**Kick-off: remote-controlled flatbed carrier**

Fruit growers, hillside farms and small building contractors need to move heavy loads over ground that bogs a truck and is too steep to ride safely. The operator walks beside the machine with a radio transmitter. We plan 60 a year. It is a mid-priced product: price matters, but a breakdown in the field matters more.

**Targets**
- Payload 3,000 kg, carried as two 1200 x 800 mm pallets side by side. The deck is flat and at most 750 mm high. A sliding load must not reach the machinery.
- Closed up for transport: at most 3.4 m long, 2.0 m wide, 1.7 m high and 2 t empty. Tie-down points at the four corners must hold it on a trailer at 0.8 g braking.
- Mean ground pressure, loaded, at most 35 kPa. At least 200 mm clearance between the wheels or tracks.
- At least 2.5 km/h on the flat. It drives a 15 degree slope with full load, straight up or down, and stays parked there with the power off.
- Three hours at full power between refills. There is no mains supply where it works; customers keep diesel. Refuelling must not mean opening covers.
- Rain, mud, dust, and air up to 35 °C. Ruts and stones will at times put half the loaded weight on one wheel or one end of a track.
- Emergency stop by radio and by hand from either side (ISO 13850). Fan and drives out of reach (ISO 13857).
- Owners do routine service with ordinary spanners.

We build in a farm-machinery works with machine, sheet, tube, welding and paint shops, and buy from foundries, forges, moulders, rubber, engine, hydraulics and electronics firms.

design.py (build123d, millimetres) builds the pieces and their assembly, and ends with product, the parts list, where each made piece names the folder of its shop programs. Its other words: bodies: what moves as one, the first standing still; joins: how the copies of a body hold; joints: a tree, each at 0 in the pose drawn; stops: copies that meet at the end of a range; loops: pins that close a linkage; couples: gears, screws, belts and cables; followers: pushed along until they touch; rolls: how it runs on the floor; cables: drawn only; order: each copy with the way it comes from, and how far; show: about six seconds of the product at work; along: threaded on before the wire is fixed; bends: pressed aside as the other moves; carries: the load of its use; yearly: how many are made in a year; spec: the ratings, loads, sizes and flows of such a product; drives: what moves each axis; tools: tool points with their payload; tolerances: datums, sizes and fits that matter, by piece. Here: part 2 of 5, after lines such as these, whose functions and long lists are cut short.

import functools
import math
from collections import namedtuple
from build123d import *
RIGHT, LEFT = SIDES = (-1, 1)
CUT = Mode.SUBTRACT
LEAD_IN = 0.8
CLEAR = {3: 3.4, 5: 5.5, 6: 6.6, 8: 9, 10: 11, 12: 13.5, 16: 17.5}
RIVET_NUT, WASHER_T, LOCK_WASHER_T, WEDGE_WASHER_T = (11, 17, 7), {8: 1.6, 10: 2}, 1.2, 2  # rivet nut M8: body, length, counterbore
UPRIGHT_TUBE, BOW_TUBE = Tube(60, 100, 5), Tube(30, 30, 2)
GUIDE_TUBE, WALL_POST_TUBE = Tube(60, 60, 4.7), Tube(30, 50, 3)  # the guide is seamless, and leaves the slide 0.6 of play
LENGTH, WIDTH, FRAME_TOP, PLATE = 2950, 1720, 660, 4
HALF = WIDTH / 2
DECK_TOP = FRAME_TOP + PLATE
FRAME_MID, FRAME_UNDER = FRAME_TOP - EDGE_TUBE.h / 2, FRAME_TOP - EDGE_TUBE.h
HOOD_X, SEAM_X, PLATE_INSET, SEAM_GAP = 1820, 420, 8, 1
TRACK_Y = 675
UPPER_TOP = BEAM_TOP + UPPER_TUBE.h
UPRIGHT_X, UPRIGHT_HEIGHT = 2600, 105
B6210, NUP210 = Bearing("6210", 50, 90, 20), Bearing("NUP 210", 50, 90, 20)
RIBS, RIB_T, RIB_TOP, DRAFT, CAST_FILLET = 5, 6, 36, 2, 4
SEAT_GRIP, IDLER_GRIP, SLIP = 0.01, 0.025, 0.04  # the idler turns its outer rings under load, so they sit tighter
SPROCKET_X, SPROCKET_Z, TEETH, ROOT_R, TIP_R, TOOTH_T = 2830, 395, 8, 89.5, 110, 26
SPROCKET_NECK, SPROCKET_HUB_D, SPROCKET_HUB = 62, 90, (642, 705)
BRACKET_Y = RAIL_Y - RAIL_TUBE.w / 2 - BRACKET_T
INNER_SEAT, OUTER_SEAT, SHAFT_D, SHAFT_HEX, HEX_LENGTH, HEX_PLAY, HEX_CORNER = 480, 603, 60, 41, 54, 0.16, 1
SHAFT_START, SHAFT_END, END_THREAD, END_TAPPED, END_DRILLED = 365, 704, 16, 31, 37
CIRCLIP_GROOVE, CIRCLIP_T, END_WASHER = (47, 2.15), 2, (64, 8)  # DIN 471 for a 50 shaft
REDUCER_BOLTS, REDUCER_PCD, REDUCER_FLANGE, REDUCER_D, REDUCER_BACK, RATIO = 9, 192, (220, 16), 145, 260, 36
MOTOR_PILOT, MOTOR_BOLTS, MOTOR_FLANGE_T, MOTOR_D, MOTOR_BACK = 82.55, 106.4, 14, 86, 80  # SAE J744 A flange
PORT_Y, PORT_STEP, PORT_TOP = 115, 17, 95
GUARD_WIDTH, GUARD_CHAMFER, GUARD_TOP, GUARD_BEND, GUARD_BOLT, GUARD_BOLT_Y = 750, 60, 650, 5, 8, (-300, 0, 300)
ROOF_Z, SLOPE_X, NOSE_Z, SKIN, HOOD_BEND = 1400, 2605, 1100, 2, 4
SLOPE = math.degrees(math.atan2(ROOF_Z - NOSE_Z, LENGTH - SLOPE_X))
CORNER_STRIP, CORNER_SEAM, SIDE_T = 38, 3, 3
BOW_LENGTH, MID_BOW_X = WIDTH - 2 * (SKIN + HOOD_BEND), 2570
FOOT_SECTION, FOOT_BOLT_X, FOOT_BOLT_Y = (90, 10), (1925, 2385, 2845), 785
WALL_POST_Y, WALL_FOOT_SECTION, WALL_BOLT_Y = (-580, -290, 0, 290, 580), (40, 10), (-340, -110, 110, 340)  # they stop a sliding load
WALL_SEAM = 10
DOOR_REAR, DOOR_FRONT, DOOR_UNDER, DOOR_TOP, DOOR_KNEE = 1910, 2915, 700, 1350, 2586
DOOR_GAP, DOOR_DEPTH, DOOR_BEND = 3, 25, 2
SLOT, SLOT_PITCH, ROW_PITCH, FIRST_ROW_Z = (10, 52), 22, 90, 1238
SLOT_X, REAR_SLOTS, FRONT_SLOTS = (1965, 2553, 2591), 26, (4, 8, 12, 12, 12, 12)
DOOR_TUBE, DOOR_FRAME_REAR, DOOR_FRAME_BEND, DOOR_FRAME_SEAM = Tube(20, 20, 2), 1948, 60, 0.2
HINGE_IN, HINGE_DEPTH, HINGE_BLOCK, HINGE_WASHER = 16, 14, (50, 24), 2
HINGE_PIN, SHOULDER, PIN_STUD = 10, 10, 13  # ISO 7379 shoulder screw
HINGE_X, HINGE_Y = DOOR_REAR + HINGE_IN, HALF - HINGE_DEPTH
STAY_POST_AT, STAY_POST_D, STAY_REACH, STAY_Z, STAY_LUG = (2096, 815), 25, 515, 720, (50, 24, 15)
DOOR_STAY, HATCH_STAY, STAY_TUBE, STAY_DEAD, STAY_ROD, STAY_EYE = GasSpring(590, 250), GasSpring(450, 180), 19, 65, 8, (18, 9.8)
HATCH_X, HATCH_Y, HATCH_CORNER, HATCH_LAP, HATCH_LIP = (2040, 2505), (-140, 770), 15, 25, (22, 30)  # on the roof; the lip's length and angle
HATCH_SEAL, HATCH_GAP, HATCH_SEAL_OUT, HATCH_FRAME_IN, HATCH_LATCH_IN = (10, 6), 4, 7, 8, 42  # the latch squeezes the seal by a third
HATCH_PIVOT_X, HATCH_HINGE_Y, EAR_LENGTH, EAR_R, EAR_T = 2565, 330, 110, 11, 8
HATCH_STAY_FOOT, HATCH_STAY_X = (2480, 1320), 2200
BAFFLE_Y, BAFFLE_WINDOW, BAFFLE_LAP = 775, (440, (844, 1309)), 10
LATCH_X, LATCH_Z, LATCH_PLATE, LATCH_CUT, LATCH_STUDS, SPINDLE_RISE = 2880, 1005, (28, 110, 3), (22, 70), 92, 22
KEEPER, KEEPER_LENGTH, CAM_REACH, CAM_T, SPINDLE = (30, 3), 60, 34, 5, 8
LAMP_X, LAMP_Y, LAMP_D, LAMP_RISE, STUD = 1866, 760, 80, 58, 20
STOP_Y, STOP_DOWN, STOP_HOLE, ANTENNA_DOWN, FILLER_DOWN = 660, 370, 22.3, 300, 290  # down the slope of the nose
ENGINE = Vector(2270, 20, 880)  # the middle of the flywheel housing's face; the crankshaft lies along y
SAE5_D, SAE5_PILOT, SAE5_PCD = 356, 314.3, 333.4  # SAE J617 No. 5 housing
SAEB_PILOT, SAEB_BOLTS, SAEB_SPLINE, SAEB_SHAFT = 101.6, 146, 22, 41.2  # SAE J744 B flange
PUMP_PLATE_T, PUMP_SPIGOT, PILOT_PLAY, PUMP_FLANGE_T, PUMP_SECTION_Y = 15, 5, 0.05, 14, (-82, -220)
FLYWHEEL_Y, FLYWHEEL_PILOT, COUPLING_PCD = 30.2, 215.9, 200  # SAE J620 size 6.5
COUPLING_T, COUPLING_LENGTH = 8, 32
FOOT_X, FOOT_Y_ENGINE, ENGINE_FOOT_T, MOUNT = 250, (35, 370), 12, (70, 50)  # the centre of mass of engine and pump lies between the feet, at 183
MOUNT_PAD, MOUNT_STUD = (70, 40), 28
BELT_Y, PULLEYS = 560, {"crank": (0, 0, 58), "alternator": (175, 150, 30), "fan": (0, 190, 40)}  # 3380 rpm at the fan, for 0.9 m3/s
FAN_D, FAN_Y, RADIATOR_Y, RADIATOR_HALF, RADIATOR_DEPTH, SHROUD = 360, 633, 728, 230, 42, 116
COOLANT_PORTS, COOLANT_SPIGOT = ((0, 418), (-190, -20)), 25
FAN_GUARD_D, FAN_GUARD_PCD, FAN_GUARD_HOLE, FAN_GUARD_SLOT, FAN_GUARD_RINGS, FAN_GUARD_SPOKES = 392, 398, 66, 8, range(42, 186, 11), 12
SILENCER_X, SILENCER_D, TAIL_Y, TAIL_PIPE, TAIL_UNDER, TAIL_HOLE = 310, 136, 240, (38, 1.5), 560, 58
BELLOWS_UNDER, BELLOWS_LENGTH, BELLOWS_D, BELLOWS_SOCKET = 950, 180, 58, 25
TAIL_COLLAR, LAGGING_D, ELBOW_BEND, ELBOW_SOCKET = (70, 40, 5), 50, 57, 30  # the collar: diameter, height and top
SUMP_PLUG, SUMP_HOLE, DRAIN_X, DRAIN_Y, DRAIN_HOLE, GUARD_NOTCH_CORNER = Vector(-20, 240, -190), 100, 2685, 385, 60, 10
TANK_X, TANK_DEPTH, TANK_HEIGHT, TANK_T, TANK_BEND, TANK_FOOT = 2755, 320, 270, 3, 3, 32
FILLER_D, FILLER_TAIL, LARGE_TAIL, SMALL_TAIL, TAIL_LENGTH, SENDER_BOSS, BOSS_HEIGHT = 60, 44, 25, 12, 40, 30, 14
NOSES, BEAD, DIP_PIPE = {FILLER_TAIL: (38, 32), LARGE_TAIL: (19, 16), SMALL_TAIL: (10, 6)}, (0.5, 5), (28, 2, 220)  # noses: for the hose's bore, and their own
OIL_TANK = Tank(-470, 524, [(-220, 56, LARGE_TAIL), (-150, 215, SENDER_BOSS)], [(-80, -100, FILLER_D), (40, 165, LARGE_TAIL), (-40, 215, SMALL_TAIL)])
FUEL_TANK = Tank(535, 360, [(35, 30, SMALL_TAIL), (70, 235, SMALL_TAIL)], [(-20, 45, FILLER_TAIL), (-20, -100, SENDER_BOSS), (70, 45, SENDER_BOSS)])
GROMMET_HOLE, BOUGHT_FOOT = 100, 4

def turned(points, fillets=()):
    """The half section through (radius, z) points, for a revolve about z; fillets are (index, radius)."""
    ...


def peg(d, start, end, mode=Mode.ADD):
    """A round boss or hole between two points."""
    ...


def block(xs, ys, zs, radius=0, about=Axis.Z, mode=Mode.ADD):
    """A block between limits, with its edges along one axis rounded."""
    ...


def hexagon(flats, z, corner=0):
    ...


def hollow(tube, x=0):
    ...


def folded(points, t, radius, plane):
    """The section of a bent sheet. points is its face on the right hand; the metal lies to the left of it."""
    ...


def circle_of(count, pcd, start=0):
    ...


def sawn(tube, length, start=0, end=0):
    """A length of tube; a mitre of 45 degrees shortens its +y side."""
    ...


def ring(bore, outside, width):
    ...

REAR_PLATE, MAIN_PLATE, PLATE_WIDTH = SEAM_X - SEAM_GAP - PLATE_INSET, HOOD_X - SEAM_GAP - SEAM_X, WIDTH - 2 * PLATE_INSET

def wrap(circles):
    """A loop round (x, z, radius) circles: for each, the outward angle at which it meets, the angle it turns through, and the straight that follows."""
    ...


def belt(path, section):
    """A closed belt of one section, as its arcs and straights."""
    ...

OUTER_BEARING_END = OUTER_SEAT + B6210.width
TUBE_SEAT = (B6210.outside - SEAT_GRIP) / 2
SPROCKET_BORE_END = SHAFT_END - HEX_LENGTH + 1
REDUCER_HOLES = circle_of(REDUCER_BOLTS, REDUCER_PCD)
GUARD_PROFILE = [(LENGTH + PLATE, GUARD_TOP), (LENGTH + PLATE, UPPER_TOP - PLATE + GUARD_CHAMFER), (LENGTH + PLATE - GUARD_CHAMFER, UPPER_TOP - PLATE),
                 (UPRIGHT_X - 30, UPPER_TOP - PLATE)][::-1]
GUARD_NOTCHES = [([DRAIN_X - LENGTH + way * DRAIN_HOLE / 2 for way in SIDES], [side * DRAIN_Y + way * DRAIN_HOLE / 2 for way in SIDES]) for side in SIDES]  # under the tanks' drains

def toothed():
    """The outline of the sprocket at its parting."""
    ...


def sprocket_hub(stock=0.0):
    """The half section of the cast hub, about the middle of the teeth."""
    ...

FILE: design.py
SPROCKET_NECK_PROFILE = [(r, y - TRACK_Y) for r, y in [(SPROCKET_NECK / 2 - LEAD_IN, OUTER_BEARING_END), (SPROCKET_NECK / 2, OUTER_BEARING_END + LEAD_IN),
                                                       (SPROCKET_NECK / 2, SPROCKET_HUB[0]), (SPROCKET_HUB_D / 2 + 2, SPROCKET_HUB[0])]]
SPROCKET_BORE = [(r, y - TRACK_Y) for r, y in [(B6210.bore / 2 + LEAD_IN, OUTER_BEARING_END), (B6210.bore / 2, OUTER_BEARING_END + LEAD_IN),
                                               (B6210.bore / 2, SPROCKET_BORE_END), (SHAFT_HEX / 2, SPROCKET_BORE_END), (SHAFT_HEX / 2, SPROCKET_HUB[1])]]


def sprocket_teeth():
    with BuildPart() as piece:
        extrude(toothed(), amount=TOOTH_T / 2, taper=DRAFT)
        mirror(about=Plane.XY)
    return piece.part


def make_sprocket():
    face = SPROCKET_BORE[0][1]
    with BuildPart() as piece:
        add(sprocket_teeth())
        revolve(sprocket_hub())
        revolve(turned([*SPROCKET_NECK_PROFILE, (SPROCKET_NECK_PROFILE[-1][0], face)]), mode=CUT)
        revolve(turned([(0, face), *SPROCKET_BORE, (0, SPROCKET_BORE[-1][1])]), mode=CUT)
        extrude(hexagon(SHAFT_HEX, face, HEX_CORNER), amount=SPROCKET_HUB[1] - OUTER_BEARING_END, mode=CUT)
    return piece.part


def make_end_washer():
    return ring(CLEAR[END_THREAD], *END_WASHER)


def make_circlip():
    with BuildPart() as piece:
        add(ring(CIRCLIP_GROOVE[0], CIRCLIP_GROOVE[0] + 10, CIRCLIP_T))
        block((0, SHAFT_D), (-2, 2), (0, CIRCLIP_T), mode=CUT)
    return piece.part


REDUCER_LENGTH = BRACKET_Y - REDUCER_BACK


def make_reducer_case():
    """Flange, ring gear and input cover; z = 0 bears on the bracket, and the pilot centres in the axle tube."""
    flange, t, r, back = REDUCER_FLANGE[0] / 2, REDUCER_FLANGE[1], REDUCER_D / 2, -REDUCER_LENGTH
    pilot = TUBE_SEAT - SLIP / 2
    with BuildPart() as piece:
        revolve(turned([(32.55, 10), (pilot - 1, 10), (pilot, 9), (pilot, 0), (flange, 0), (flange, -t), (r, -t), (r, back + 4), (r - 4, back), (MOTOR_PILOT / 2 + 0.03, back),
                        (MOTOR_PILOT / 2 + 0.03, back + 8), (16.05, back + 8), (16.05, back + 24), (r - 12, back + 24), (r - 12, -46), (32.55, -46)]))
        for x, y in REDUCER_HOLES:
            peg(CLEAR[12], (x, y, 0), (x, y, -t), CUT)
        for side in SIDES:
            peg(10, (side * MOTOR_BOLTS / 2, 0, back), (side * MOTOR_BOLTS / 2, 0, back + 20), CUT)
    return piece.part


def make_reducer_output():
    """Both planet carriers with their planets, and the hexagon socket."""
    back = -REDUCER_LENGTH
    with BuildPart() as piece:
        revolve(turned([(0, 9), (32.5, 9), (32.5, -46.2), (56, -46.2), (56, back + 24.2), (10.1, back + 24.2), (10.1, -58), (0, -58)]))
        for z in (-84, -118):
            for x, y in circle_of(3, 70, z):
                peg(52, (x, y, z), (x, y, z + 26), CUT)
        for z in (-84, -118):
            for x, y in circle_of(3, 70, z):
                peg(49, (x, y, z + 1), (x, y, z + 25))
                peg(16, (x, y, z), (x, y, z + 26))
        extrude(hexagon(SHAFT_HEX, SHAFT_START - BRACKET_Y - 1), amount=HEX_LENGTH + 2, mode=CUT)
    return piece.part


def splined(d, z, play=0.0):
    """A spline to SAE J744."""
    with BuildSketch(Plane.XY.offset(z)) as section:
        Circle(d / 2 - 1.5 + play)
        with PolarLocations(d / 2 - 1.5, 13):
            Rectangle(3 + 2 * play, 2.2 + 2 * play)
    return section.sketch


def make_reducer_input():
    """The sun shaft, with a splined socket for the motor."""
    back = -REDUCER_LENGTH
    with BuildPart() as piece:
        revolve(turned([(0, back + 8), (16, back + 8), (16, back + 24), (10, back + 24), (10, -59), (0, -59)]))
        extrude(splined(16, back + 8, 0.03), amount=28, mode=CUT)
    return piece.part


MOTOR_LENGTH = REDUCER_BACK - MOTOR_BACK
MOTOR_PORTS = {"A": (-1, -1, 20), "B": (1, -1, 20), "drain": (-1, 1, 12), "brake": (1, 1, 10)}


def make_motor_case():
    """z = 0 bears on the reducer. G1/2 and G1/4 ports stand on the valve block, which is along +y."""
    r, back = MOTOR_D / 2, -MOTOR_LENGTH
    with BuildPart() as piece:
        with BuildSketch():
            Circle(48)
            SlotOverall(MOTOR_BOLTS + 26, 30)
            with Locations((-MOTOR_BOLTS / 2, 0), (MOTOR_BOLTS / 2, 0)):
                Circle(CLEAR[10] / 2, mode=CUT)
        extrude(amount=-MOTOR_FLANGE_T)
        peg(MOTOR_PILOT, (0, 0, 0), (0, 0, 6))
        peg(MOTOR_D, (0, 0, 0), (0, 0, back + 70))
        block((-r, r), (-r - 5, 60), (back, back + 70), 10)
        for dx, dz, d in MOTOR_PORTS.values():
            x, z = dx * PORT_STEP, PORT_Y - REDUCER_BACK + dz * PORT_STEP
            peg(d + 7, (x, 60, z), (x, PORT_TOP, z))
        peg(16, (0, r - 5, -60), (0, r + 25, -60))  # speed pickup
        revolve(turned([(0, 6), (10.05, 6), (10.05, -16), (35, -16), (35, -112), (10.05, -112), (10.05, -130), (0, -130)]), mode=CUT)
    return piece.part


def make_motor_rotor():
    """Shaft, brake plates and cylinder block with its nine pistons."""
    with BuildPart() as piece:
        peg(20, (0, 0, -128), (0, 0, 8))
        extrude(splined(16, 8), amount=26)
        for k in range(4):
            peg(68, (0, 0, -18.2 - 6 * k), (0, 0, -16.2 - 6 * k))
        peg(62, (0, 0, -111.8), (0, 0, -66))
        for x, y in circle_of(9, 42):
            peg(12, (x, y, -66), (x, y, -54 + y * 0.3))
    return piece.part


def make_belly_guard():
    with BuildPart() as piece:
        extrude(folded([(x - LENGTH, z - UPPER_TOP) for x, z in GUARD_PROFILE], PLATE, GUARD_BEND, Plane.XZ), amount=GUARD_WIDTH / 2, both=True)
        for y in GUARD_BOLT_Y:
            peg(CLEAR[GUARD_BOLT] + 2, (UPRIGHT_X - LENGTH, y, 0), (UPRIGHT_X - LENGTH, y, -PLATE), CUT)
            peg(CLEAR[GUARD_BOLT] + 2, (0, y, FRAME_MID - UPPER_TOP), (PLATE, y, FRAME_MID - UPPER_TOP), CUT)
        for xs, ys in GUARD_NOTCHES:
            block(xs, ys, (-PLATE, 0), GUARD_NOTCH_CORNER, mode=CUT)
    return piece.part


# ---------------------------------------------------------------- power housing; its pieces count from the rear wall's foot

WALL_HEIGHT = ROOF_Z - SKIN - DECK_TOP
WALL_PROFILE = [(CORNER_STRIP, HALF), (0, HALF), (0, -HALF), (CORNER_STRIP, -HALF)]
ROOF_PROFILE = [(x - HOOD_X, z - DECK_TOP) for x, z in [(LENGTH, DECK_TOP), (LENGTH, NOSE_Z), (SLOPE_X, ROOF_Z), (HOOD_X, ROOF_Z)]]
DOWN_SLOPE = Vector(math.cos(math.radians(SLOPE)), 0, -math.sin(math.radians(SLOPE)))
OFF_SLOPE = Vector(-DOWN_SLOPE.Z, 0, DOWN_SLOPE.X)
FILLER_Y = FUEL_TANK.y + FUEL_TANK.top_ports[0][1]
SLOPE_HOLES = [(STOP_DOWN, side * STOP_Y, STOP_HOLE) for side in SIDES] + [(ANTENNA_DOWN, 0, CLEAR[12]), (FILLER_DOWN, FILLER_Y, FILLER_D - 2)]
FOOT_REAR, FOOT_FRONT = HOOD_X + SKIN + BOW_TUBE.w, LENGTH - SKIN - BOW_TUBE.w
FOOT_Y = HALF - SIDE_T - FOOT_SECTION[0] / 2
WALL_POST, WALL_FOOT_LENGTH, WALL_FOOT_X = WALL_HEIGHT - 2 * BOW_TUBE.h, 2 * FOOT_Y - FOOT_SECTION[0], FOOT_REAR + WALL_FOOT_SECTION[0] / 2
DOOR_OUTLINE = [(x - HOOD_X, z - DECK_TOP) for x, z in [(DOOR_REAR, DOOR_UNDER), (DOOR_FRONT, DOOR_UNDER),
                (DOOR_FRONT, DOOR_TOP - (DOOR_FRONT - DOOR_KNEE) * math.tan(math.radians(SLOPE))), (DOOR_KNEE, DOOR_TOP), (DOOR_REAR, DOOR_TOP)]]
VENTS = [(x - HOOD_X, FIRST_ROW_Z - row * ROW_PITCH - DECK_TOP) for row, count in enumerate(FRONT_SLOTS)
         for x in [*(SLOT_X[0] + k * SLOT_PITCH for k in range(REAR_SLOTS)), SLOT_X[1], *(SLOT_X[2] + k * SLOT_PITCH for k in range(count))]]
HATCH_MID, HATCH_SIZE = (sum(HATCH_X) / 2, sum(HATCH_Y) / 2), (HATCH_X[1] - HATCH_X[0], HATCH_Y[1] - HATCH_Y[0])
HATCH_UNDER, HATCH_HALF, LIP_ANGLE = ROOF_Z + HATCH_GAP, HATCH_SIZE[0] / 2 + HATCH_LAP, math.radians(HATCH_LIP[1])
HATCH_PROFILE = [(-HATCH_HALF - HATCH_LIP[0] * math.cos(LIP_ANGLE), HATCH_LIP[0] * math.sin(LIP_ANGLE)), (-HATCH_HALF, 0), (HATCH_HALF, 0)]
HATCH_LATCH_X = HATCH_X[0] + HATCH_LATCH_IN
BOW_IN = SKIN + BOW_TUBE.w / 2
BOWS = [(HOOD_X + BOW_IN, ROOF_Z - BOW_IN), (MID_BOW_X, ROOF_Z - BOW_IN), (HOOD_X + BOW_IN, DECK_TOP + BOW_TUBE.h / 2), (LENGTH - BOW_IN, DECK_TOP + BOW_TUBE.h / 2)]
WINDOW_SIZE, WINDOW_Z = (BAFFLE_WINDOW[0], BAFFLE_WINDOW[1][1] - BAFFLE_WINDOW[1][0]), sum(BAFFLE_WINDOW[1]) / 2


def on_slope(down, y):
    return Vector(SLOPE_X, y, ROOF_Z) + DOWN_SLOPE * down


def make_rear_wall():
    with BuildPart() as piece:
        extrude(folded(WALL_PROFILE, SKIN, HOOD_BEND, Plane.XY), amount=WALL_HEIGHT, dir=(0, 0, 1))
    return piece.part


def make_wall_post():
    return sawn(WALL_POST_TUBE, WALL_POST)


def make_wall_foot():
    """Bolts the foot of the rear wall to the floor."""
    w, t = WALL_FOOT_SECTION
    with BuildPart() as piece:
        block((0, WALL_FOOT_LENGTH), (-w / 2, w / 2), (-t / 2, t / 2))
        for y in WALL_BOLT_Y:
            peg(10, (WALL_FOOT_LENGTH / 2 + y, 0, -t), (WALL_FOOT_LENGTH / 2 + y, 0, t), CUT)
    return piece.part


def make_wall_seam():
    """Closes the corner between deck and rear wall."""
    with BuildPart() as piece:
        with BuildSketch(Plane.XZ):
            Polygon((0, 0), (0, WALL_SEAM), (-2, WALL_SEAM), (-WALL_SEAM, 2), (-WALL_SEAM, 0), align=None)
        extrude(amount=PLATE_WIDTH / 2, both=True)
    return piece.part


def make_roof():
    """Roof, slope and nose in one sheet."""
    with BuildPart() as piece:
        extrude(folded(ROOF_PROFILE, SKIN, HOOD_BEND, Plane.XZ), amount=HALF, both=True)
        for side in SIDES:
            peg(CLEAR[12], (LAMP_X - HOOD_X, side * LAMP_Y, WALL_HEIGHT), (LAMP_X - HOOD_X, side * LAMP_Y, WALL_HEIGHT + SKIN), CUT)
        for down, y, d in SLOPE_HOLES:
            at = on_slope(down, y) - Vector(HOOD_X, 0, DECK_TOP)
            peg(d, at + OFF_SLOPE, at - OFF_SLOPE * (SKIN + 1), CUT)
        with BuildSketch(Plane((HATCH_MID[0] - HOOD_X, HATCH_MID[1], WALL_HEIGHT))):
            RectangleRounded(*HATCH_SIZE, HATCH_CORNER)
        extrude(amount=SKIN, mode=CUT)
    return piece.part


def housing_outline(rear, under):
    """What lies inside roof, slope and nose, seen from the side."""
    nose, slope = LENGTH - HOOD_X - SKIN, math.radians(SLOPE)
    knees = [(nose, NOSE_Z - DECK_TOP - SKIN * math.tan(math.pi / 4 - slope / 2)), (SLOPE_X - HOOD_X - SKIN * math.tan(slope / 2), WALL_HEIGHT)]
    with BuildSketch() as outline:
        Polygon((rear, under), (nose, under), *knees, (rear, WALL_HEIGHT), align=None)
        fillet([outline.vertices().sort_by_distance((*knee, 0))[0] for knee in knees], HOOD_BEND)
    return outline.sketch


def make_air_baffle():
    """Shuts the left door off from the engine, so that all of its slots let the radiator's air out and the fan can't draw it round again."""
    with BuildPart() as piece:
        with BuildSketch():
            add(housing_outline(SKIN, FOOT_SECTION[1]))
            with Locations(*[(x - HOOD_X, z - DECK_TOP) for x, z in BOWS]):
                Rectangle(BOW_TUBE.w + 2, BOW_TUBE.h + 2, mode=CUT)
            with Locations((ENGINE.X - HOOD_X, WINDOW_Z - DECK_TOP)):
                Rectangle(*WINDOW_SIZE, mode=CUT)
        extrude(amount=SKIN)
    return piece.part


def seal_frame(size, width, t, corner):
    """Foam strip, laid round an opening of that size."""
    with BuildPart() as piece:
        with BuildSketch():
            RectangleRounded(size[0] + 2 * width, size[1] + 2 * width, corner + width)
            RectangleRounded(*size, corner, mode=CUT)
        extrude(amount=t)
    return piece.part


def make_radiator_seal():
    return seal_frame(WINDOW_SIZE, BAFFLE_LAP, BAFFLE_Y - RADIATOR_Y - RADIATOR_DEPTH, 2)


def door_shape(grow):
    with BuildSketch() as outline:
        Polygon(*DOOR_OUTLINE, align=None)
        offset(amount=grow, kind=Kind.INTERSECTION)
    return outline.sketch


def make_side_frame():
    with BuildPart() as piece:
        with BuildSketch():
            add(housing_outline(CORNER_STRIP + CORNER_SEAM, 0))
            add(door_shape(DOOR_GAP), mode=CUT)
        extrude(amount=SIDE_T / 2, both=True)
    return piece.part


def make_bow():
    return sawn(BOW_TUBE, BOW_LENGTH)


def make_foot_bar():
    w, t = FOOT_SECTION
    with BuildPart() as piece:
        block((0, FOOT_FRONT - FOOT_REAR), (-w / 2, w / 2), (-t / 2, t / 2))
        for x in FOOT_BOLT_X:
            peg(10, (x - FOOT_REAR, FOOT_Y - FOOT_BOLT_Y, -t), (x - FOOT_REAR, FOOT_Y - FOOT_BOLT_Y, t), CUT)
    return piece.part


def door_face():
    """The flat of a door, inside its bends, with the vents and the latch's cut-out."""
    x, z = LATCH_X - HOOD_X, LATCH_Z - DECK_TOP
    holes = [Wire.make_rect(*SLOT, Plane((*at, 0))) for at in VENTS] + [Wire.make_rect(*LATCH_CUT, Plane((x, z, 0)))]
    holes += [Wire.make_circle(CLEAR[5] / 2, Plane((x, z + side * LATCH_STUDS / 2, 0))) for side in SIDES]
    return Face(door_shape(-SKIN - DOOR_BEND).face().outer_wire(), holes)


def door_edges():
    """The corners of the door's flat in pairs, anticlockwise."""
    flat_corners = door_shape(-SKIN - DOOR_BEND).vertices()
    corners = [Vector(flat_corners.sort_by_distance((*corner, 0))[0]) for corner in DOOR_OUTLINE]
    return list(zip(corners, corners[1:] + corners[:1]))


def door_flanges():
    reach = SKIN + DOOR_BEND
    with BuildPart() as flanges:
        for a, b in door_edges():
            way = (b - a).normalized()
            plane = Plane(a + way, x_dir=(way.Y, -way.X, 0), z_dir=-way)
            extrude(folded([(-1, 0), (reach, 0), (reach, DOOR_DEPTH)], SKIN, DOOR_BEND, plane), amount=(b - a).length - 2, dir=way)
        for z, way in ((DOOR_UNDER, 1), (DOOR_TOP, -1)):
            peg(HINGE_PIN + 0.3, (HINGE_X - HOOD_X, z - DECK_TOP, HINGE_DEPTH), (HINGE_X - HOOD_X, z - DECK_TOP + way * SKIN, HINGE_DEPTH), CUT)
    return flanges.part


@functools.cache
def make_left_door():
    """z = 0 is the outside; five flanges turn inward."""
    with BuildPart() as piece:
        add(Solid.extrude(door_face(), (0, 0, SKIN)).fuse(*door_flanges().solids()))
    return piece.part


def make_right_door():
    with BuildPart() as piece:
        add(make_left_door().mirror(Plane.XY))
    return piece.part


def frame_path(corners):
    """A frame's centre line, anticlockwise from its seam in the middle of the -x side."""
    seam, gap = (corners[0] + corners[-1]) / 2, Vector(0, DOOR_FRAME_SEAM / 2)
    return [seam - gap, *corners, seam + gap]


def tube_frame(points):
    """One length of tube, bent round and welded shut."""
    with BuildPart() as piece:
        with BuildLine() as path:
            FilletPolyline(*points, radius=DOOR_FRAME_BEND)
        sweep(Pos(points[0]) * Rot(0, 0, 90) * hollow(DOOR_TUBE), path=path.line)
    return piece.part


def door_frame_path():
    inset = door_shape(-SKIN - DOOR_TUBE.w / 2).vertices()
    corners = [Vector(inset.sort_by_distance((*corner, 0))[0]) for corner in DOOR_OUTLINE]
    return frame_path([Vector(max(corner.X, DOOR_FRAME_REAR - HOOD_X), corner.Y) for corner in corners])


def make_door_frame():
    """Keeps the slotted door from twisting."""
    return tube_frame(door_frame_path())


PIVOT_IN = HINGE_DEPTH - SIDE_T


def make_hinge_block():
    """The pivot is the origin; the face at -y is welded to the side frame or the roof."""
    length, size = HINGE_BLOCK
    with BuildPart() as piece:
        block((-length / 2, length / 2), (-PIVOT_IN, size - PIVOT_IN), (-size / 2, size / 2))
        peg(8, (0, 0, -size), (0, 0, size), CUT)
    return piece.part


def make_hinge_screw():
    """A shoulder screw, M8; z = 0 is the shoulder."""
    with BuildPart() as piece:
        revolve(turned([(0, -PIN_STUD), (4, -PIN_STUD), (4, 0), (HINGE_PIN / 2, 0), (HINGE_PIN / 2, SHOULDER), (8, SHOULDER), (8, SHOULDER + 7), (0, SHOULDER + 7)]))
        extrude(hexagon(5, SHOULDER + 3), amount=4, mode=CUT)
    return piece.part


# The left door's stay in plan; the door stops where the gas spring is fully out
HINGE_AT, STAY_FOOT = Vector(HINGE_X, HINGE_Y), Vector(STAY_POST_AT)
STAY_HEAD = Vector(HINGE_X + STAY_REACH, HALF - SKIN - DOOR_TUBE.w - PIVOT_IN)
STAY_POST = STAY_Z - DECK_TOP - FOOT_SECTION[1]


def swing(pivot, foot, head, stay):
    """How far a door or hatch turns until its gas spring is fully out."""
    a, b = (foot - pivot).length, (head - pivot).length
    shut, opened = (math.degrees(math.acos((a ** 2 + b ** 2 - span ** 2) / (2 * a * b))) for span in ((head - foot).length, stay.open))
    return round(opened - shut, 2)


DOOR_SWING = swing(HINGE_AT, STAY_FOOT, STAY_HEAD, DOOR_STAY)


def make_stay_post():
    return ring(8, STAY_POST_D, STAY_POST)


def make_stay_lug():
    """The pivot is the origin; the edge at -y is welded to the frame of a door or the hatch."""
    length, width, t = STAY_LUG
    with BuildPart() as piece:
        with BuildSketch() as outline:
            with Locations((0, width / 2 - PIVOT_IN)):
                Rectangle(length, width)
            fillet(outline.vertices().group_by(Axis.Y)[-1], 8)
            Circle(4, mode=CUT)
        extrude(amount=t / 2, both=True)
    return piece.part


def stay_eye(x):
    d, t = STAY_EYE
    peg(d, (x, 0, 0), (x, 0, t))
    peg(HINGE_PIN + 0.1, (x, 0, 0), (x, 0, t), CUT)


def stay_cylinder(stay):
    """Lies along x from its eye, which stands on z = 0."""
    end, z = stay.stroke + STAY_DEAD, STAY_EYE[1] / 2
    with BuildPart() as piece:
        peg(STAY_TUBE, (20, 0, z), (end, 0, z))
        peg(STAY_ROD, (0, 0, z), (20, 0, z))
        stay_eye(0)
        peg(15.1, (end - 25 - stay.stroke, 0, z), (end - 15, 0, z), CUT)
        peg(STAY_ROD + 0.1, (end - 15, 0, z), (end, 0, z), CUT)
    return piece.part


def stay_rod(stay):
    """Its eye is the origin."""
    piston, z = stay.stroke + STAY_DEAD - 15 - stay.open, STAY_EYE[1] / 2
    with BuildPart() as piece:
        peg(15, (piston - 10, 0, z), (piston, 0, z))
        peg(STAY_ROD, (piston, 0, z), (0, 0, z))
        stay_eye(0)
    return piece.part


def keeper(leg):
    t = KEEPER[1]
    with BuildPart() as piece:
        with BuildSketch(Plane.YZ):
            Polygon((0, 0), (leg, 0), (leg, t), (t, t), (t, leg), (0, leg), align=None)
        extrude(amount=KEEPER_LENGTH / 2, both=True)
    return piece.part


def make_keeper():
    """The door is pressed against the pad on one face of it, and the cam turns in behind the other."""
    return keeper(KEEPER[0])


CAM_DEPTH = SIDE_T + KEEPER[0]
DOOR_SLAM = round(math.degrees((CAM_DEPTH - KEEPER[1] - DOOR_DEPTH) / (DOOR_FRONT - HINGE_X)), 2)  # past shut, into the pad


def make_latch_body():
    """z = 0 lies on the door, +z inward."""
    w, h, t = LATCH_PLATE
    with BuildPart() as piece:
        block((-w / 2, w / 2), (-h / 2, h / 2), (-t, 0), 6)
        block((-LATCH_CUT[0] / 2 + 0.3, LATCH_CUT[0] / 2 - 0.3), (-LATCH_CUT[1] / 2 + 0.3, LATCH_CUT[1] / 2 - 0.3), (0, 20), 2)
        for side in SIDES:
            peg(5, (0, side * LATCH_STUDS / 2, 0), (0, side * LATCH_STUDS / 2, 11))
        peg(12.1, (0, SPINDLE_RISE, -t), (0, SPINDLE_RISE, 20), CUT)
    return piece.part


def make_latch_handle():
    t = LATCH_PLATE[2]
    with BuildPart() as piece:
        block((-9, 9), (-68, 24), (-t - 4, -t - 0.1), 7)
        peg(12, (0, 0, -t - 1), (0, 0, CAM_DEPTH))
        peg(16, (0, 0, 20.1), (0, 0, CAM_DEPTH))
        block((-SPINDLE / 2, SPINDLE / 2), (-SPINDLE / 2, SPINDLE / 2), (CAM_DEPTH, CAM_DEPTH + CAM_T - 0.3))
        peg(5, (0, 0, CAM_DEPTH - 12), (0, 0, CAM_DEPTH + CAM_T), CUT)
    return piece.part


def make_latch_cam():
    with BuildPart() as piece:
        with BuildSketch():
            SlotCenterPoint(((CAM_REACH - 10) / 2, 0), (0, 0), 20)
            Rectangle(SPINDLE + 0.2, SPINDLE + 0.2, mode=CUT)
        extrude(amount=CAM_T)
    return piece.part


# The hatch hangs on its front edge, and has the doors' hinge blocks, stay lug and latch
HATCH_TOP = HATCH_UNDER + SKIN
HATCH_FRAME = [size / 2 - HATCH_FRAME_IN - DOOR_TUBE.w / 2 for size in HATCH_SIZE]
HATCH_KEEPER = ROOF_Z - SKIN - HATCH_TOP + CAM_DEPTH
HATCH_STAY_Y = HATCH_MID[1] - HATCH_FRAME[1] + STAY_LUG[2] / 2
HATCH_PIVOT = Vector(HATCH_PIVOT_X, HATCH_STAY_Y, ROOF_Z + PIVOT_IN)
HATCH_FOOT, HATCH_HEAD = Vector(HATCH_STAY_FOOT[0], HATCH_STAY_Y, HATCH_STAY_FOOT[1]), Vector(HATCH_STAY_X, HATCH_STAY_Y, HATCH_UNDER - DOOR_TUBE.h - PIVOT_IN)
HATCH_SWING = swing(HATCH_PIVOT, HATCH_FOOT, HATCH_HEAD, HATCH_STAY)


def make_hatch():
    """Gives way to the oil and coolant fillers, the filters and the fan belt; its rear edge is turned up for the fingers."""
    x = HATCH_LATCH_X - HATCH_MID[0]
    with BuildPart() as piece:
        extrude(folded(HATCH_PROFILE, SKIN, HOOD_BEND, Plane.XZ), amount=HATCH_SIZE[1] / 2 + HATCH_LAP, both=True)
        fillet(piece.edges().sort_by(SortBy.LENGTH).filter_by(GeomType.LINE)[:4], HATCH_CORNER)
        block((x - LATCH_CUT[0] / 2, x + LATCH_CUT[0] / 2), (-LATCH_CUT[1] / 2, LATCH_CUT[1] / 2), (0, SKIN), mode=CUT)
        for side in SIDES:
            peg(CLEAR[5], (x, side * LATCH_STUDS / 2, 0), (x, side * LATCH_STUDS / 2, SKIN), CUT)
    return piece.part


def hatch_frame_path():
    return frame_path([Vector(a * HATCH_FRAME[0], b * HATCH_FRAME[1]) for a, b in ((-1, -1), (1, -1), (1, 1), (-1, 1))])


def make_hatch_frame():
    return tube_frame(hatch_frame_path())


def make_hatch_seal():
    return seal_frame([size + 2 * HATCH_SEAL_OUT for size in HATCH_SIZE], *HATCH_SEAL, HATCH_CORNER + HATCH_SEAL_OUT)


def make_hatch_ear():
    """The pivot is the origin; the lower edge is welded to the hatch."""
    under = HATCH_TOP - HATCH_PIVOT.Z
    with BuildPart() as piece:
        with BuildSketch():
            Polygon((-EAR_LENGTH, under), (0, under), (0, EAR_R), (-30, EAR_R), (-EAR_LENGTH, under + EAR_T), align=None)
            Circle(EAR_R)
            Circle(HINGE_PIN / 2 + 0.15, mode=CUT)
        extrude(amount=EAR_T / 2, both=True)
    return piece.part


def make_stay_hanger():
    """The foot of the hatch's gas spring is the origin; it is welded under the roof and to the middle bow."""
    r, bow, top = PIVOT_IN, MID_BOW_X - BOW_TUBE.w / 2 - HATCH_FOOT.X, ROOF_Z - SKIN - HATCH_FOOT.Z
    with BuildPart() as piece:
        with BuildSketch() as outline:
            Polygon((-r, -r), (bow - 30, -r), (bow, top - BOW_TUBE.h), (bow, top), (bow - 40, top), (2 * r, r), (-r, r), align=None)
            fillet(outline.vertices().filter_by_position(Axis.Y, -r, r), 10)
            Circle(4, mode=CUT)
        extrude(amount=STAY_LUG[2] / 2, both=True)
    return piece.part


def make_hatch_keeper():
    return keeper(HATCH_KEEPER)


def make_work_lamp():
    """Shines forward; z = 0 lies on the roof, and the lead runs down its hollow M12 stud."""
    r = LAMP_D / 2
    with BuildPart() as piece:
        with BuildSketch(Plane.XY.offset(LAMP_RISE)) as shell:
            Polygon((-30, 0), (26, 0), (26, r - 5), (24, r - 5), (24, r), (-8, r), (-30, r - 20), align=None)
            fillet(shell.vertices().sort_by_distance((-8, r, 0))[0], 28)
        revolve(axis=Axis((0, 0, LAMP_RISE), (1, 0, 0)))
        block((-14, 14), (-16, 16), (0, 3))
        for side in SIDES:
            block((-14, 8), (side * 14.5 - 1.5, side * 14.5 + 1.5), (0, LAMP_RISE - 25))
        peg(8, (-3, -20, 13), (-3, 20, 13))
        peg(12, (0, 0, 0), (0, 0, -STUD))
    return piece.part


def make_stop_button():
    """For a 22.3 hole to IEC 60947-5-1; z = 0 lies on the panel."""
    with BuildPart() as piece:
        revolve(turned([(0, -48), (10.5, -48), (10.5, -14), (11, -14), (11, 0), (15, 0), (15, 10), (9, 10), (9, 20), (20, 20), (20, 28), (12, 33), (0, 34)]))
    return piece.part


def make_antenna():
    with BuildPart() as piece:
        revolve(turned([(0, -STUD), (6, -STUD), (6, 0), (20, 0), (20, 10), (11, 18), (8, 62), (0, 65)]))
    return piece.part


# ---------------------------------------------------------------- standard fasteners

HEX_SIZES = {5: (8, 3.5, 4.7), 6: (10, 4, 5.2), 8: (13, 5.3, 6.8), 10: (16, 6.4, 8.4), 12: (18, 7.5, 10.8), 16: (24, 10, 14.8), 20: (30, 12.5, 18), 24: (36, 15, 21.5)}
SOCKET_SIZES = {3: (5.5, 2.5), 5: (8.5, 4), 8: (13, 6), 10: (16, 8), 12: (18, 10), 16: (24, 14)}


def hex_bolt(d, length):
    flats, head, _ = HEX_SIZES[d]
    with BuildPart() as piece:
        extrude(hexagon(flats, 0), amount=head)
        peg(d, (0, 0, 0), (0, 0, -length))
    return piece.part


def cap_screw(d, length):
    head, key = SOCKET_SIZES[d]
    with BuildPart() as piece:
        peg(head, (0, 0, 0), (0, 0, d))
        peg(d, (0, 0, 0), (0, 0, -length))
        extrude(hexagon(key, d / 2), amount=d, mode=CUT)
    return piece.part


def nut(d, height=None, collar=0.0, flats=None):
    flats, height = flats or HEX_SIZES[d][0], height or HEX_SIZES[d][2]
    with BuildPart() as piece:
        extrude(hexagon(flats, 0), amount=height)
        if collar:
            peg(0.9 * flats, (0, 0, height), (0, 0, height + collar))
        peg(d, (0, 0, 0), (0, 0, height + collar), CUT)
    return piece.part


def make_rivet_nut():
    """Flush at z = 0."""
    d, length, bore = RIVET_NUT  # its small head and the bulge that it is set with are left out
    with BuildPart() as piece:
        revolve(turned([(d / 2, 0), (d / 2, -length), (4, -length), (4, -bore), (4.6, -bore), (4.6, 0)]))
    return piece.part


# ---------------------------------------------------------------- power unit, built as it lies in the machine about ENGINE

ENGINE_FOOT_Z = DECK_TOP + MOUNT_PAD[1] + MOUNT[1] - ENGINE.Z
ENGINE_FEET = [(side * FOOT_X, y) for side in SIDES for y in FOOT_Y_ENGINE]
HOUSING_HOLES, COUPLING_HOLES = circle_of(8, SAE5_PCD, 22.5), circle_of(6, COUPLING_PCD)
CLEANER_BOLTS, SILENCER_BOLTS = [(side * 50, 82, 190) for side in SIDES], [(145, 300 + side * 35, 320) for side in SIDES]
ACTUATOR_BOLTS = [(-130, 260 + side * 52, 150) for side in SIDES]
SILENCER_STAY_BOLTS, GLOW_STUD = [(130, 140, z) for z in (180, 208)], Vector(-85, 110, 310)
BELT_SECTION = [(-3.5, 0), (3.5, 0), (6.5, 8), (-6.5, 8)]
OUTLET_END = BELLOWS_UNDER + BELLOWS_LENGTH - BELLOWS_SOCKET - ENGINE.Z

THROTTLE_TIP, THROTTLE_ROD, THROTTLE_ROD_LENGTH, THROTTLE_STROKE, PLUNGER = Vector(-165, 335, 168), 8, 100, 25, (12, 30)


def make_engine():
    """Three cylinders; the intake side with starter and injection pump faces -x."""
    with BuildPart() as piece:
        peg(SAE5_D, (0, 0, 0), (0, 110, 0))
        block((-65, 65), (62, 110), (150, 190))
        block((-130, 130), (100, 510), (-80, 250), 14)  # crankcase
        block((-110, 110), (140, 490), (-190, -70), 30, Axis.Y)  # sump
        block((-105, 105), (125, 495), (245, 340), 16)  # head
        block((-75, 75), (135, 465), (300, 410), 28, Axis.Y)  # rocker cover
        peg(44, (20, 200, 400), (20, 200, 428))  # oil filler
        block((-120, 120), (500, 540), (-80, 250), 50, Axis.Y)  # timing cover
        block((100, 175), (160, 440), (265, 320), 12)  # exhaust manifold
        block((-175, -100), (160, 440), (270, 325), 18)  # intake manifold
        peg(45, (-170, 330, 298), (-205, 330, 298))
        block((-195, -125), (335, 480), (60, 190), 12, Axis.X)  # injection pump with its stop solenoid
        peg(34, (-165, 440, 185), (-165, 440, 245))
        for y, z in ((450, 90), (400, 160)):
            peg(10, (-190, y, z), (-215, y, z))
        peg(70, (-160, 410, -50), (-160, 410, 62))  # fuel filter
        peg(80, (125, 300, 20), (215, 300, 20))  # oil filter
        peg(90, (-165, 100, -10), (-165, 310, -10))  # starter
        peg(48, (-185, 150, 48), (-185, 290, 48))
        peg(10, (-200, 240, 48), (-230, 240, 48))
        peg(10, (-170, 55, 0), (-195, 55, 0))  # earth stud
        block((-160, -125), (135, 165), (200, 230))  # harness plug
        peg(8, GLOW_STUD, GLOW_STUD + (0, 20, 0))  # to the glow plugs
        x, z, _ = PULLEYS["alternator"]
        peg(112, (x, 425, z), (x, 540, z))
        peg(8, (x, 410, z), (x, 430, z))
        peg(44, (0, 492, 300), (0, 492, 432))  # thermostat
        for x, z in COOLANT_PORTS:
            peg(COOLANT_SPIGOT, (x, 500, z), (x, 540, z))
        block((-205, -115), (495, 520), (-36, -4))
        for x, y in ENGINE_FEET:
            block(sorted((x * 0.4, x * 1.1)), (y - 30, y + 30), (ENGINE_FOOT_Z, ENGINE_FOOT_Z + ENGINE_FOOT_T))
            block(sorted((x * 0.4, x * 0.58)), (y - 30, y + 30), (ENGINE_FOOT_Z, -60))
            peg(CLEAR[12], (x, y, ENGINE_FOOT_Z), (x, y, ENGINE_FOOT_Z + ENGINE_FOOT_T), CUT)
        peg(PLUNGER[0] + 0.1, THROTTLE_TIP, THROTTLE_TIP + (0, PLUNGER[1] + THROTTLE_STROKE, 0), CUT)
        peg(SAE5_PILOT, (0, 0, 0), (0, 100, 0), CUT)
        peg(50.1, (0, 0, 0), (0, 540, 0), CUT)
        for name in ("fan", "alternator"):
            x, z, _ = PULLEYS[name]
            peg(20.1, (x, 490, z), (x, 540, z), CUT)
        for x, z in HOUSING_HOLES:
            peg(10, (x, 0, z), (x, 20, z), CUT)
        for at in CLEANER_BOLTS + SILENCER_BOLTS:
            peg(8, at, Vector(at) - Vector(0, 0, 14), CUT)
        for at in ACTUATOR_BOLTS:
            peg(8, at, Vector(at) + Vector(14, 0, 0), CUT)
        for at in SILENCER_STAY_BOLTS:
            peg(8, at, Vector(at) - Vector(14, 0, 0), CUT)
        peg(20, SUMP_PLUG, SUMP_PLUG + (0, 0, BOSS_HEIGHT + 4), CUT)
    return piece.part


def sheave(name, shaft):
    """A V pulley on its shaft, from the timing cover outward."""
    r = PULLEYS[name][2]
    return [(shaft / 2, 540.2), (shaft / 2 + 6, 540.2), (shaft / 2 + 6, BELT_Y - 9), (r + 8, BELT_Y - 9), (r + 8, BELT_Y - 6.6), (r, BELT_Y - 3.6), (r, BELT_Y + 3.6),
            (r + 8, BELT_Y + 6.6), (r + 8, BELT_Y + 9)]


def make_crankshaft():
    with BuildPart() as piece:
        revolve(turned([(0, FLYWHEEL_Y), (FLYWHEEL_PILOT / 2, FLYWHEEL_Y), (FLYWHEEL_PILOT / 2, FLYWHEEL_Y - 10), (145, FLYWHEEL_Y - 10), (145, 92), (40, 92),
                        (40, 99.8), (25, 99.8), *sheave("crank", 50), (0, BELT_Y + 9)]))
        for x, y in COUPLING_HOLES:
            peg(8, (x, y, FLYWHEEL_Y), (x, y, FLYWHEEL_Y + 18), CUT)
    return piece.part


def make_fan():
    """Draws air in through the right door, past battery and controls, and pushes it through the radiator."""
    with BuildPart() as piece:
        revolve(turned([(0, 491), (10, 491), *sheave("fan", 20), (25, BELT_Y + 9), (25, FAN_Y - 22), (50, FAN_Y - 22), (50, FAN_Y + 22), (0, FAN_Y + 22)]))
        with Locations((0, 0, FAN_Y)), PolarLocations((FAN_D / 2 + 36) / 2, 6):
            Box(FAN_D / 2 - 36, 66, 3, rotation=(28, 0, 0))
    return piece.part


def make_alternator_pulley():
    with BuildPart() as piece:
        revolve(turned([(0, 491), (10, 491), *sheave("alternator", 20), (0, BELT_Y + 9)]))
    return piece.part


def make_fan_belt():
    with BuildPart() as piece:
        add(belt(wrap(list(PULLEYS.values())), BELT_SECTION))
    return piece.part


def make_coupling():
    """A flange in the flywheel's pilot, a rubber element and a splined hub; z = 0 bears on the flywheel."""
    r = FLYWHEEL_PILOT / 2 - PILOT_PLAY
    with BuildPart() as piece:
        revolve(turned([(0, 0), (r, 0), (r, COUPLING_T), (85, COUPLING_T), (80, 20), (32, 20), (32, COUPLING_LENGTH), (0, COUPLING_LENGTH)]))
        extrude(splined(SAEB_SPLINE, 0, 0.03), amount=COUPLING_LENGTH, mode=CUT)
        for x, y in COUPLING_HOLES:
            peg(CLEAR[8], (x, y, 0), (x, y, COUPLING_T), CUT)
    return piece.part


def make_pump_plate():
    """Closes the flywheel housing and centres the pump; z = 0 bears on the housing."""
    bore, spigot = (SAEB_PILOT + PILOT_PLAY) / 2, SAE5_PILOT / 2 - PILOT_PLAY
    with BuildPart() as piece:
        revolve(turned([(bore, -PUMP_PLATE_T), (SAE5_D / 2, -PUMP_PLATE_T), (SAE5_D / 2, 0), (spigot, 0), (spigot, PUMP_SPIGOT - LEAD_IN), (spigot - LEAD_IN, PUMP_SPIGOT),
                        (bore, PUMP_SPIGOT)]))
        for x, y in HOUSING_HOLES:
            peg(CLEAR[10], (x, y, -PUMP_PLATE_T), (x, y, 0), CUT)
        for side in SIDES:
            peg(12, (side * SAEB_BOLTS / 2, 0, -PUMP_PLATE_T), (side * SAEB_BOLTS / 2, 0, PUMP_SPIGOT), CUT)
    return piece.part


PUMP = ENGINE - Vector(0, PUMP_PLATE_T, 0)
PUMP_PORT_X, PUMP_PORT_Z, DRAIN_PORT, CHARGE_Y = 100, 28, (40, -55), -335


def make_pump():
    """Two swash-plate sections with their solenoids, and the charge pump behind them."""
    with BuildPart() as piece:
        with BuildSketch(Plane.XZ):
            Circle(60)
            SlotOverall(SAEB_BOLTS + 30, 34)
            with Locations((-SAEB_BOLTS / 2, 0), (SAEB_BOLTS / 2, 0)):
                Circle(CLEAR[12] / 2, mode=CUT)
        extrude(amount=PUMP_FLANGE_T)
        peg(SAEB_PILOT, (0, 0, 0), (0, 9, 0))
        peg(100, (0, 0, 0), (0, -290, 0))
        for y in PUMP_SECTION_Y:
            block((-60, 60), (y - 64, y + 64), (-70, 70), 12, Axis.Y)
            block((-40, 40), (y - 28, y + 28), (65, 112), 6)
            peg(38, (-90, y, 92), (90, y, 92))
            block((-12, 12), (y - 10, y + 10), (110, 130))
            for side in SIDES:
                peg(27, (55, y, side * PUMP_PORT_Z), (PUMP_PORT_X, y, side * PUMP_PORT_Z))
            peg(19, (50, y + DRAIN_PORT[0], DRAIN_PORT[1]), (PUMP_PORT_X, y + DRAIN_PORT[0], DRAIN_PORT[1]))
        block((-45, 45), (-370, -284), (-45, 45), 16, Axis.Y)
        peg(NOSES[LARGE_TAIL][0], (0, CHARGE_Y, -40), (0, CHARGE_Y, -70))
        peg(17, (40, CHARGE_Y, 24), (70, CHARGE_Y, 24))
        peg(NOSES[LARGE_TAIL][0], (-55, PUMP_SECTION_Y[0], -45), (-85, PUMP_SECTION_Y[0], -45))
        peg(22.1, (0, 9, 0), (0, -340, 0), CUT)
        for y in PUMP_SECTION_Y:
            peg(82, (0, y - 35, 0), (0, y + 35, 0), CUT)
    return piece.part


def make_pump_shaft():
    """With its two cylinder blocks; z = 0 is the pump's flange."""
    with BuildPart() as piece:
        peg(22, (0, 0, -338), (0, 0, 11))
        extrude(splined(SAEB_SPLINE, 11), amount=SAEB_SHAFT - 11)
        for y in PUMP_SECTION_Y:
            peg(78, (0, 0, y - 34.8), (0, 0, y + 34.8))
    return piece.part


def make_engine_mount():
    """The bell hooks under a collar of the foot: it stops 3 mm of sway in any direction, and holds if the rubber tears."""
    (d, height), stud = MOUNT, MOUNT_STUD
    with BuildPart() as piece:
        revolve(turned([(0, -stud), (6, -stud), (6, 0), (d / 2 - 5, 0), (d / 2 - 5, 4), (d / 2 - 10, 6), (d / 2 - 10, 14), (d / 2, 14), (d / 2, height - 10), (d / 2 - 7, height),
                        (6, height), (6, height + stud), (0, height + stud)]))
    return piece.part


def make_mount_pad():
    return ring(12, *MOUNT_PAD)


def make_air_cleaner():
    with BuildPart() as piece:
        block((-65, 65), (-60, 96), (190, 190 + BOUGHT_FOOT))
        block((-40, 40), (-60, 0), (192, 240))
        peg(130, (-150, -30, 290), (110, -30, 290))
        peg(138, (110, -30, 290), (150, -30, 290))
        peg(45, (-180, -30, 290), (-150, -30, 290))
        peg(50, (60, -30, 290), (60, -125, 290))
        for x, y, z in CLEANER_BOLTS:
            peg(CLEAR[8], (x, y, z), (x, y, z + BOUGHT_FOOT), CUT)
    return piece.part


def make_silencer():
    with BuildPart() as piece:
        block((120, 170), (250, 350), (320, 320 + BOUGHT_FOOT), 12)
        block((128, 166), (281, 319), (322, 375), 10)
        peg(34, (147, 300, 355), (SILENCER_X, 300, 355))
        peg(SILENCER_D, (SILENCER_X, 130, 340), (SILENCER_X, 460, 340))
        block((130, 130 + BOUGHT_FOOT), (122, 158), (165, 250))  # the stay, with its foot on the crankcase
        block((130, 146), (128, 152), (226, 250))
        peg(16, (138, 140, 238), (SILENCER_X, 140, 330))
        peg(TAIL_PIPE[0], (SILENCER_X, TAIL_Y, 300), (SILENCER_X, TAIL_Y, OUTLET_END))
        peg(TAIL_PIPE[0] - 2 * TAIL_PIPE[1], (SILENCER_X, TAIL_Y, 330), (SILENCER_X, TAIL_Y, OUTLET_END), CUT)
        for x, y, z in SILENCER_BOLTS:
            peg(CLEAR[8], (x, y, z), (x, y, z + BOUGHT_FOOT), CUT)
        for x, y, z in SILENCER_STAY_BOLTS:
            peg(CLEAR[8], (x, y, z), (x + BOUGHT_FOOT, y, z), CUT)
    return piece.part


def make_exhaust_bellows():
    """Parts the silencer, which moves with the engine, from the tail pipe, which stands on the floor."""
    r, socket = TAIL_PIPE[0] / 2, BELLOWS_SOCKET
    half = [(r, 0), (r + 1.5, 0), (r + 1.5, 4), (r + 3.5, 4), (r + 3.5, socket - 5), (r + 1.5, socket - 5), (r + 1.5, socket), (BELLOWS_D / 2, socket + 8)]
    with BuildPart() as piece:
        revolve(turned([*half, *[(x, BELLOWS_LENGTH - z) for x, z in half[::-1]]]))  # the folds under its sleeve are left out
    return piece.part


TAIL_PIPE_LENGTH, LAGGING_UNDER = BELLOWS_UNDER + BELLOWS_SOCKET - TAIL_UNDER, DECK_TOP + TAIL_COLLAR[1]
COLLAR_BORE = [(TAIL_HOLE / 2, 0), (TAIL_HOLE / 2, TAIL_COLLAR[1] - TAIL_COLLAR[2]), (TAIL_PIPE[0] / 2 + 0.15, TAIL_COLLAR[1] - TAIL_COLLAR[2]), (TAIL_PIPE[0] / 2 + 0.15, TAIL_COLLAR[1])]


def make_tail_collar():
    """Holds the tail pipe, and keeps what is spilt on the floor away from it."""
    d, height, _ = TAIL_COLLAR
    with BuildPart() as piece:
        revolve(turned([*COLLAR_BORE, (d / 2, height), (d / 2, 0)]))
    return piece.part


def make_tail_pipe():
    return ring(TAIL_PIPE[0] - 2 * TAIL_PIPE[1], TAIL_PIPE[0], TAIL_PIPE_LENGTH)


def make_exhaust_elbow():
    """Slips over the tail pipe, which ends at z = 0, and blows rearward under the deck."""
    d, wall = TAIL_PIPE
    with BuildPart() as piece:
        with BuildSketch():
            Circle(d / 2 + wall)
            Circle(d / 2, mode=CUT)
        revolve(axis=Axis((-ELBOW_BEND, 0, 0), (0, 1, 0)), revolution_arc=90)
        add(ring(d, d + 2 * wall, ELBOW_SOCKET))
        with Locations((0, 0, 8)):
            add(ring(d + wall, d + 7, 16))  # band clamp
    return piece.part


def make_throttle_actuator():
    with BuildPart() as piece:
        block((-130 - BOUGHT_FOOT, -130), (197, 323), (125, 175), 8, Axis.X)
        block((-185, -132), (222, 298), (120, 180), 8, Axis.X)
        block((-200, -180), (240, 260), (140, 160))
        peg(THROTTLE_ROD + 0.1, THROTTLE_TIP, THROTTLE_TIP - (0, THROTTLE_ROD_LENGTH, 0), CUT)
        for x, y, z in ACTUATOR_BOLTS:
            peg(CLEAR[8], (x, y, z), (x - BOUGHT_FOOT, y, z), CUT)
    return piece.part


def make_throttle_rod():
    with BuildPart() as piece:
        peg(THROTTLE_ROD, (0, 0, 0), (0, -THROTTLE_ROD_LENGTH, 0))
    return piece.part


def make_governor_plunger():
    """Slides in the injection pump from idle to full speed; the governor's spring returns it."""
    with BuildPart() as piece:
        peg(PLUNGER[0], (0, 0, 0), (0, PLUNGER[1], 0))
    return piece.part


GUARD_EARS = circle_of(4, FAN_GUARD_PCD, 45)
RADIATOR_BOLTS = [(side * (RADIATOR_HALF - 45), y) for side in SIDES for y in (-55, 15)]
FAN_Z = ENGINE.Z + PULLEYS["fan"][1] - DECK_TOP


def make_radiator():
    """Water and oil cores with shroud and legs; the origin is on the floor under the water core's inner face."""
    half = RADIATOR_HALF
    with BuildPart() as piece:
        block((-half, half), (0, RADIATOR_DEPTH), (170, 655), 12, Axis.Y)
        block((-half, half), (-20, 0), (FAN_Z - 190, FAN_Z + 200))
        peg(FAN_D + 26, (0, -SHROUD, FAN_Z), (0, -20, FAN_Z))
        for x, z in GUARD_EARS:
            peg(16, (x, -SHROUD, FAN_Z + z), (x, -20, FAN_Z + z))
            peg(5, (x, -SHROUD, FAN_Z + z), (x, 12 - SHROUD, FAN_Z + z), CUT)
        peg(FAN_D + 20, (0, -SHROUD, FAN_Z), (0, 0, FAN_Z), CUT)
        peg(40, (150, 16, 650), (150, 16, 675))
        for side in SIDES:
            block(sorted((side * half, side * (half - 4))), (-75, 35), (0, 400))
            block(sorted((side * half, side * (half - 62))), (-75, 35), (0, BOUGHT_FOOT))
            peg(NOSES[LARGE_TAIL][0], (side * (half - 2), RADIATOR_DEPTH / 2, 200), (side * (half + 25), RADIATOR_DEPTH / 2, 200))
        for x, z in COOLANT_PORTS:
            peg(COOLANT_SPIGOT, (x, -35, z + ENGINE.Z - DECK_TOP), (x, 0, z + ENGINE.Z - DECK_TOP))
        for x, y in RADIATOR_BOLTS:
            peg(CLEAR[8], (x, y, 0), (x, y, BOUGHT_FOOT), CUT)
    return piece.part


def make_fan_guard():
    """One of two halves. Its slots are 8 wide and 26 from the blades, where ISO 13857 asks for 20."""
    bar = 4
    with BuildPart() as piece:
        with BuildSketch():
            Circle(FAN_GUARD_D / 2)
            for radius in reversed(FAN_GUARD_RINGS):
                Circle(radius + FAN_GUARD_SLOT / 2, mode=CUT)
                Circle(radius - FAN_GUARD_SLOT / 2)
            with PolarLocations(FAN_GUARD_D / 4 - 1, FAN_GUARD_SPOKES):
                Rectangle(FAN_GUARD_D / 2 - 2, bar)
            Rectangle(3 * bar, FAN_GUARD_D - 2)
            with Locations(*GUARD_EARS):
                Circle(9)
            Circle(FAN_GUARD_HOLE / 2, mode=CUT)
            with Locations(*GUARD_EARS):
                Circle(CLEAR[5] / 2, mode=CUT)
            split(bisect_by=Plane.YZ.offset(1))
        extrude(amount=SKIN)
    return piece.part


# ---------------------------------------------------------------- tanks, about the middle of their floor

TUB_PROFILE = [(-TANK_DEPTH / 2, TANK_HEIGHT - TANK_T), (-TANK_DEPTH / 2, 0), (TANK_DEPTH / 2, 0), (TANK_DEPTH / 2, TANK_HEIGHT - TANK_T)]
TUB_LIFT = TANK_T + TANK_BEND


def hat(half, height, foot, t):
    """The inside face of a strap with two feet, for folded()."""
    return [(-half - foot, 0), (-half + t, 0), (-half + t, height - t), (half - t, height - t), (half - t, 0), (half + foot, 0)]


def tank_bolts(tank):
    return [(x, side * (tank.length / 2 + TANK_FOOT - 13)) for side in SIDES for x in (-110, 110)]


def tank_drain(tank):
    return DRAIN_X - TANK_X, math.copysign(DRAIN_Y, tank.y) - tank.y


def tank_tub(tank):
    """Floor, front and rear; its top corners follow the bends of the cover."""
    half = tank.length / 2 - TANK_T
    with BuildPart() as piece:
        extrude(folded(TUB_PROFILE, TANK_T, TANK_BEND, Plane.XZ), amount=half, both=True)
        fillet(piece.edges().filter_by(Axis.X).group_by(Axis.Z)[-1], TANK_BEND)
        for y, z, d in tank.wall_ports:
            peg(d - 2, (-TANK_DEPTH / 2, y, z), (-TANK_DEPTH / 2 + TANK_T, y, z), CUT)
        peg(SENDER_BOSS - 2, (*tank_drain(tank), 0), (*tank_drain(tank), TANK_T), CUT)
    return piece.part


def cover_profile(tank):
    return hat(tank.length / 2, TUB_LIFT + TANK_HEIGHT, TANK_FOOT, TANK_T)


def tank_cover(tank):
    """Top, ends and feet."""
    top = TUB_LIFT + TANK_HEIGHT
    with BuildPart() as piece:
        extrude(folded(cover_profile(tank), TANK_T, TANK_BEND, Plane.YZ), amount=TANK_DEPTH / 2, both=True)
        for x, y, d in tank.top_ports:
            peg(d - 2, (x, y, top), (x, y, top - TANK_T), CUT)
        for x, y in tank_bolts(tank):
            peg(CLEAR[8] + 1, (x, y, 0), (x, y, TANK_T), CUT)
    return piece.part


def make_oil_tank_tub():
    return tank_tub(OIL_TANK)


def make_oil_tank_cover():
    return tank_cover(OIL_TANK)


def make_fuel_tank_tub():
    return tank_tub(FUEL_TANK)


def make_fuel_tank_cover():
    return tank_cover(FUEL_TANK)


def beaded(nose, root, end):
    """The outside of a hose nose that ends in a bead, as (radius, z) from its root."""
    (rise, width), way = BEAD, math.copysign(1, end - root)
    return [(nose / 2, root), (nose / 2, end - way * width), (nose / 2 + rise, end - way * width), (nose / 2 + rise, end - way * 2), (nose / 2 - rise, end)]


def weld_stub(d, length, bore, nose=None):
    """A stub with a spigot for a hole 2 smaller than d; z = 0 bears on the tank."""
    r = d / 2
    outside = beaded(nose, 8, length) if nose else [(r, 8), (r, length)]
    with BuildPart() as piece:
        revolve(turned([(bore / 2, -TANK_T), (r - 1.2, -TANK_T), (r - 1.2, 0), (r + 2, 0), (r + 2, 8), *outside, (bore / 2, length)]))
    return piece.part


def make_filler_neck():
    return weld_stub(FILLER_D, TAIL_LENGTH, FILLER_D - 8)


FILLER_BORE = [(FILLER_D / 2 - 4, TAIL_LENGTH), (FILLER_D / 2 - 4, 14), (NOSES[FILLER_TAIL][1] / 2, 4)]


def make_fuel_filler():
    """Is welded into the slope of the nose, so that fuel is poured in outside the housing; a hose leads on to the tank."""
    r, (nose, bore) = FILLER_D / 2, NOSES[FILLER_TAIL]
    with BuildPart() as piece:
        revolve(turned([*FILLER_BORE, (bore / 2, -TAIL_LENGTH), *beaded(nose, -SKIN, -TAIL_LENGTH)[::-1], (r - 1.2, -SKIN), (r - 1.2, 0), (r + 2, 0), (r + 2, 8), (r, 8),
                        (r, TAIL_LENGTH)]))
    return piece.part


def make_filler_hose_tail():
    return weld_stub(FILLER_TAIL, TAIL_LENGTH, *NOSES[FILLER_TAIL][::-1])


def make_large_hose_tail():
    return weld_stub(LARGE_TAIL, TAIL_LENGTH, *NOSES[LARGE_TAIL][::-1])


def make_small_hose_tail():
    return weld_stub(SMALL_TAIL, TAIL_LENGTH, *NOSES[SMALL_TAIL][::-1])


def make_dip_pipe():
    """Takes the returning oil below the surface, so that it doesn't foam."""
    d, wall, length = DIP_PIPE
    return ring(d - 2 * wall, d, length)
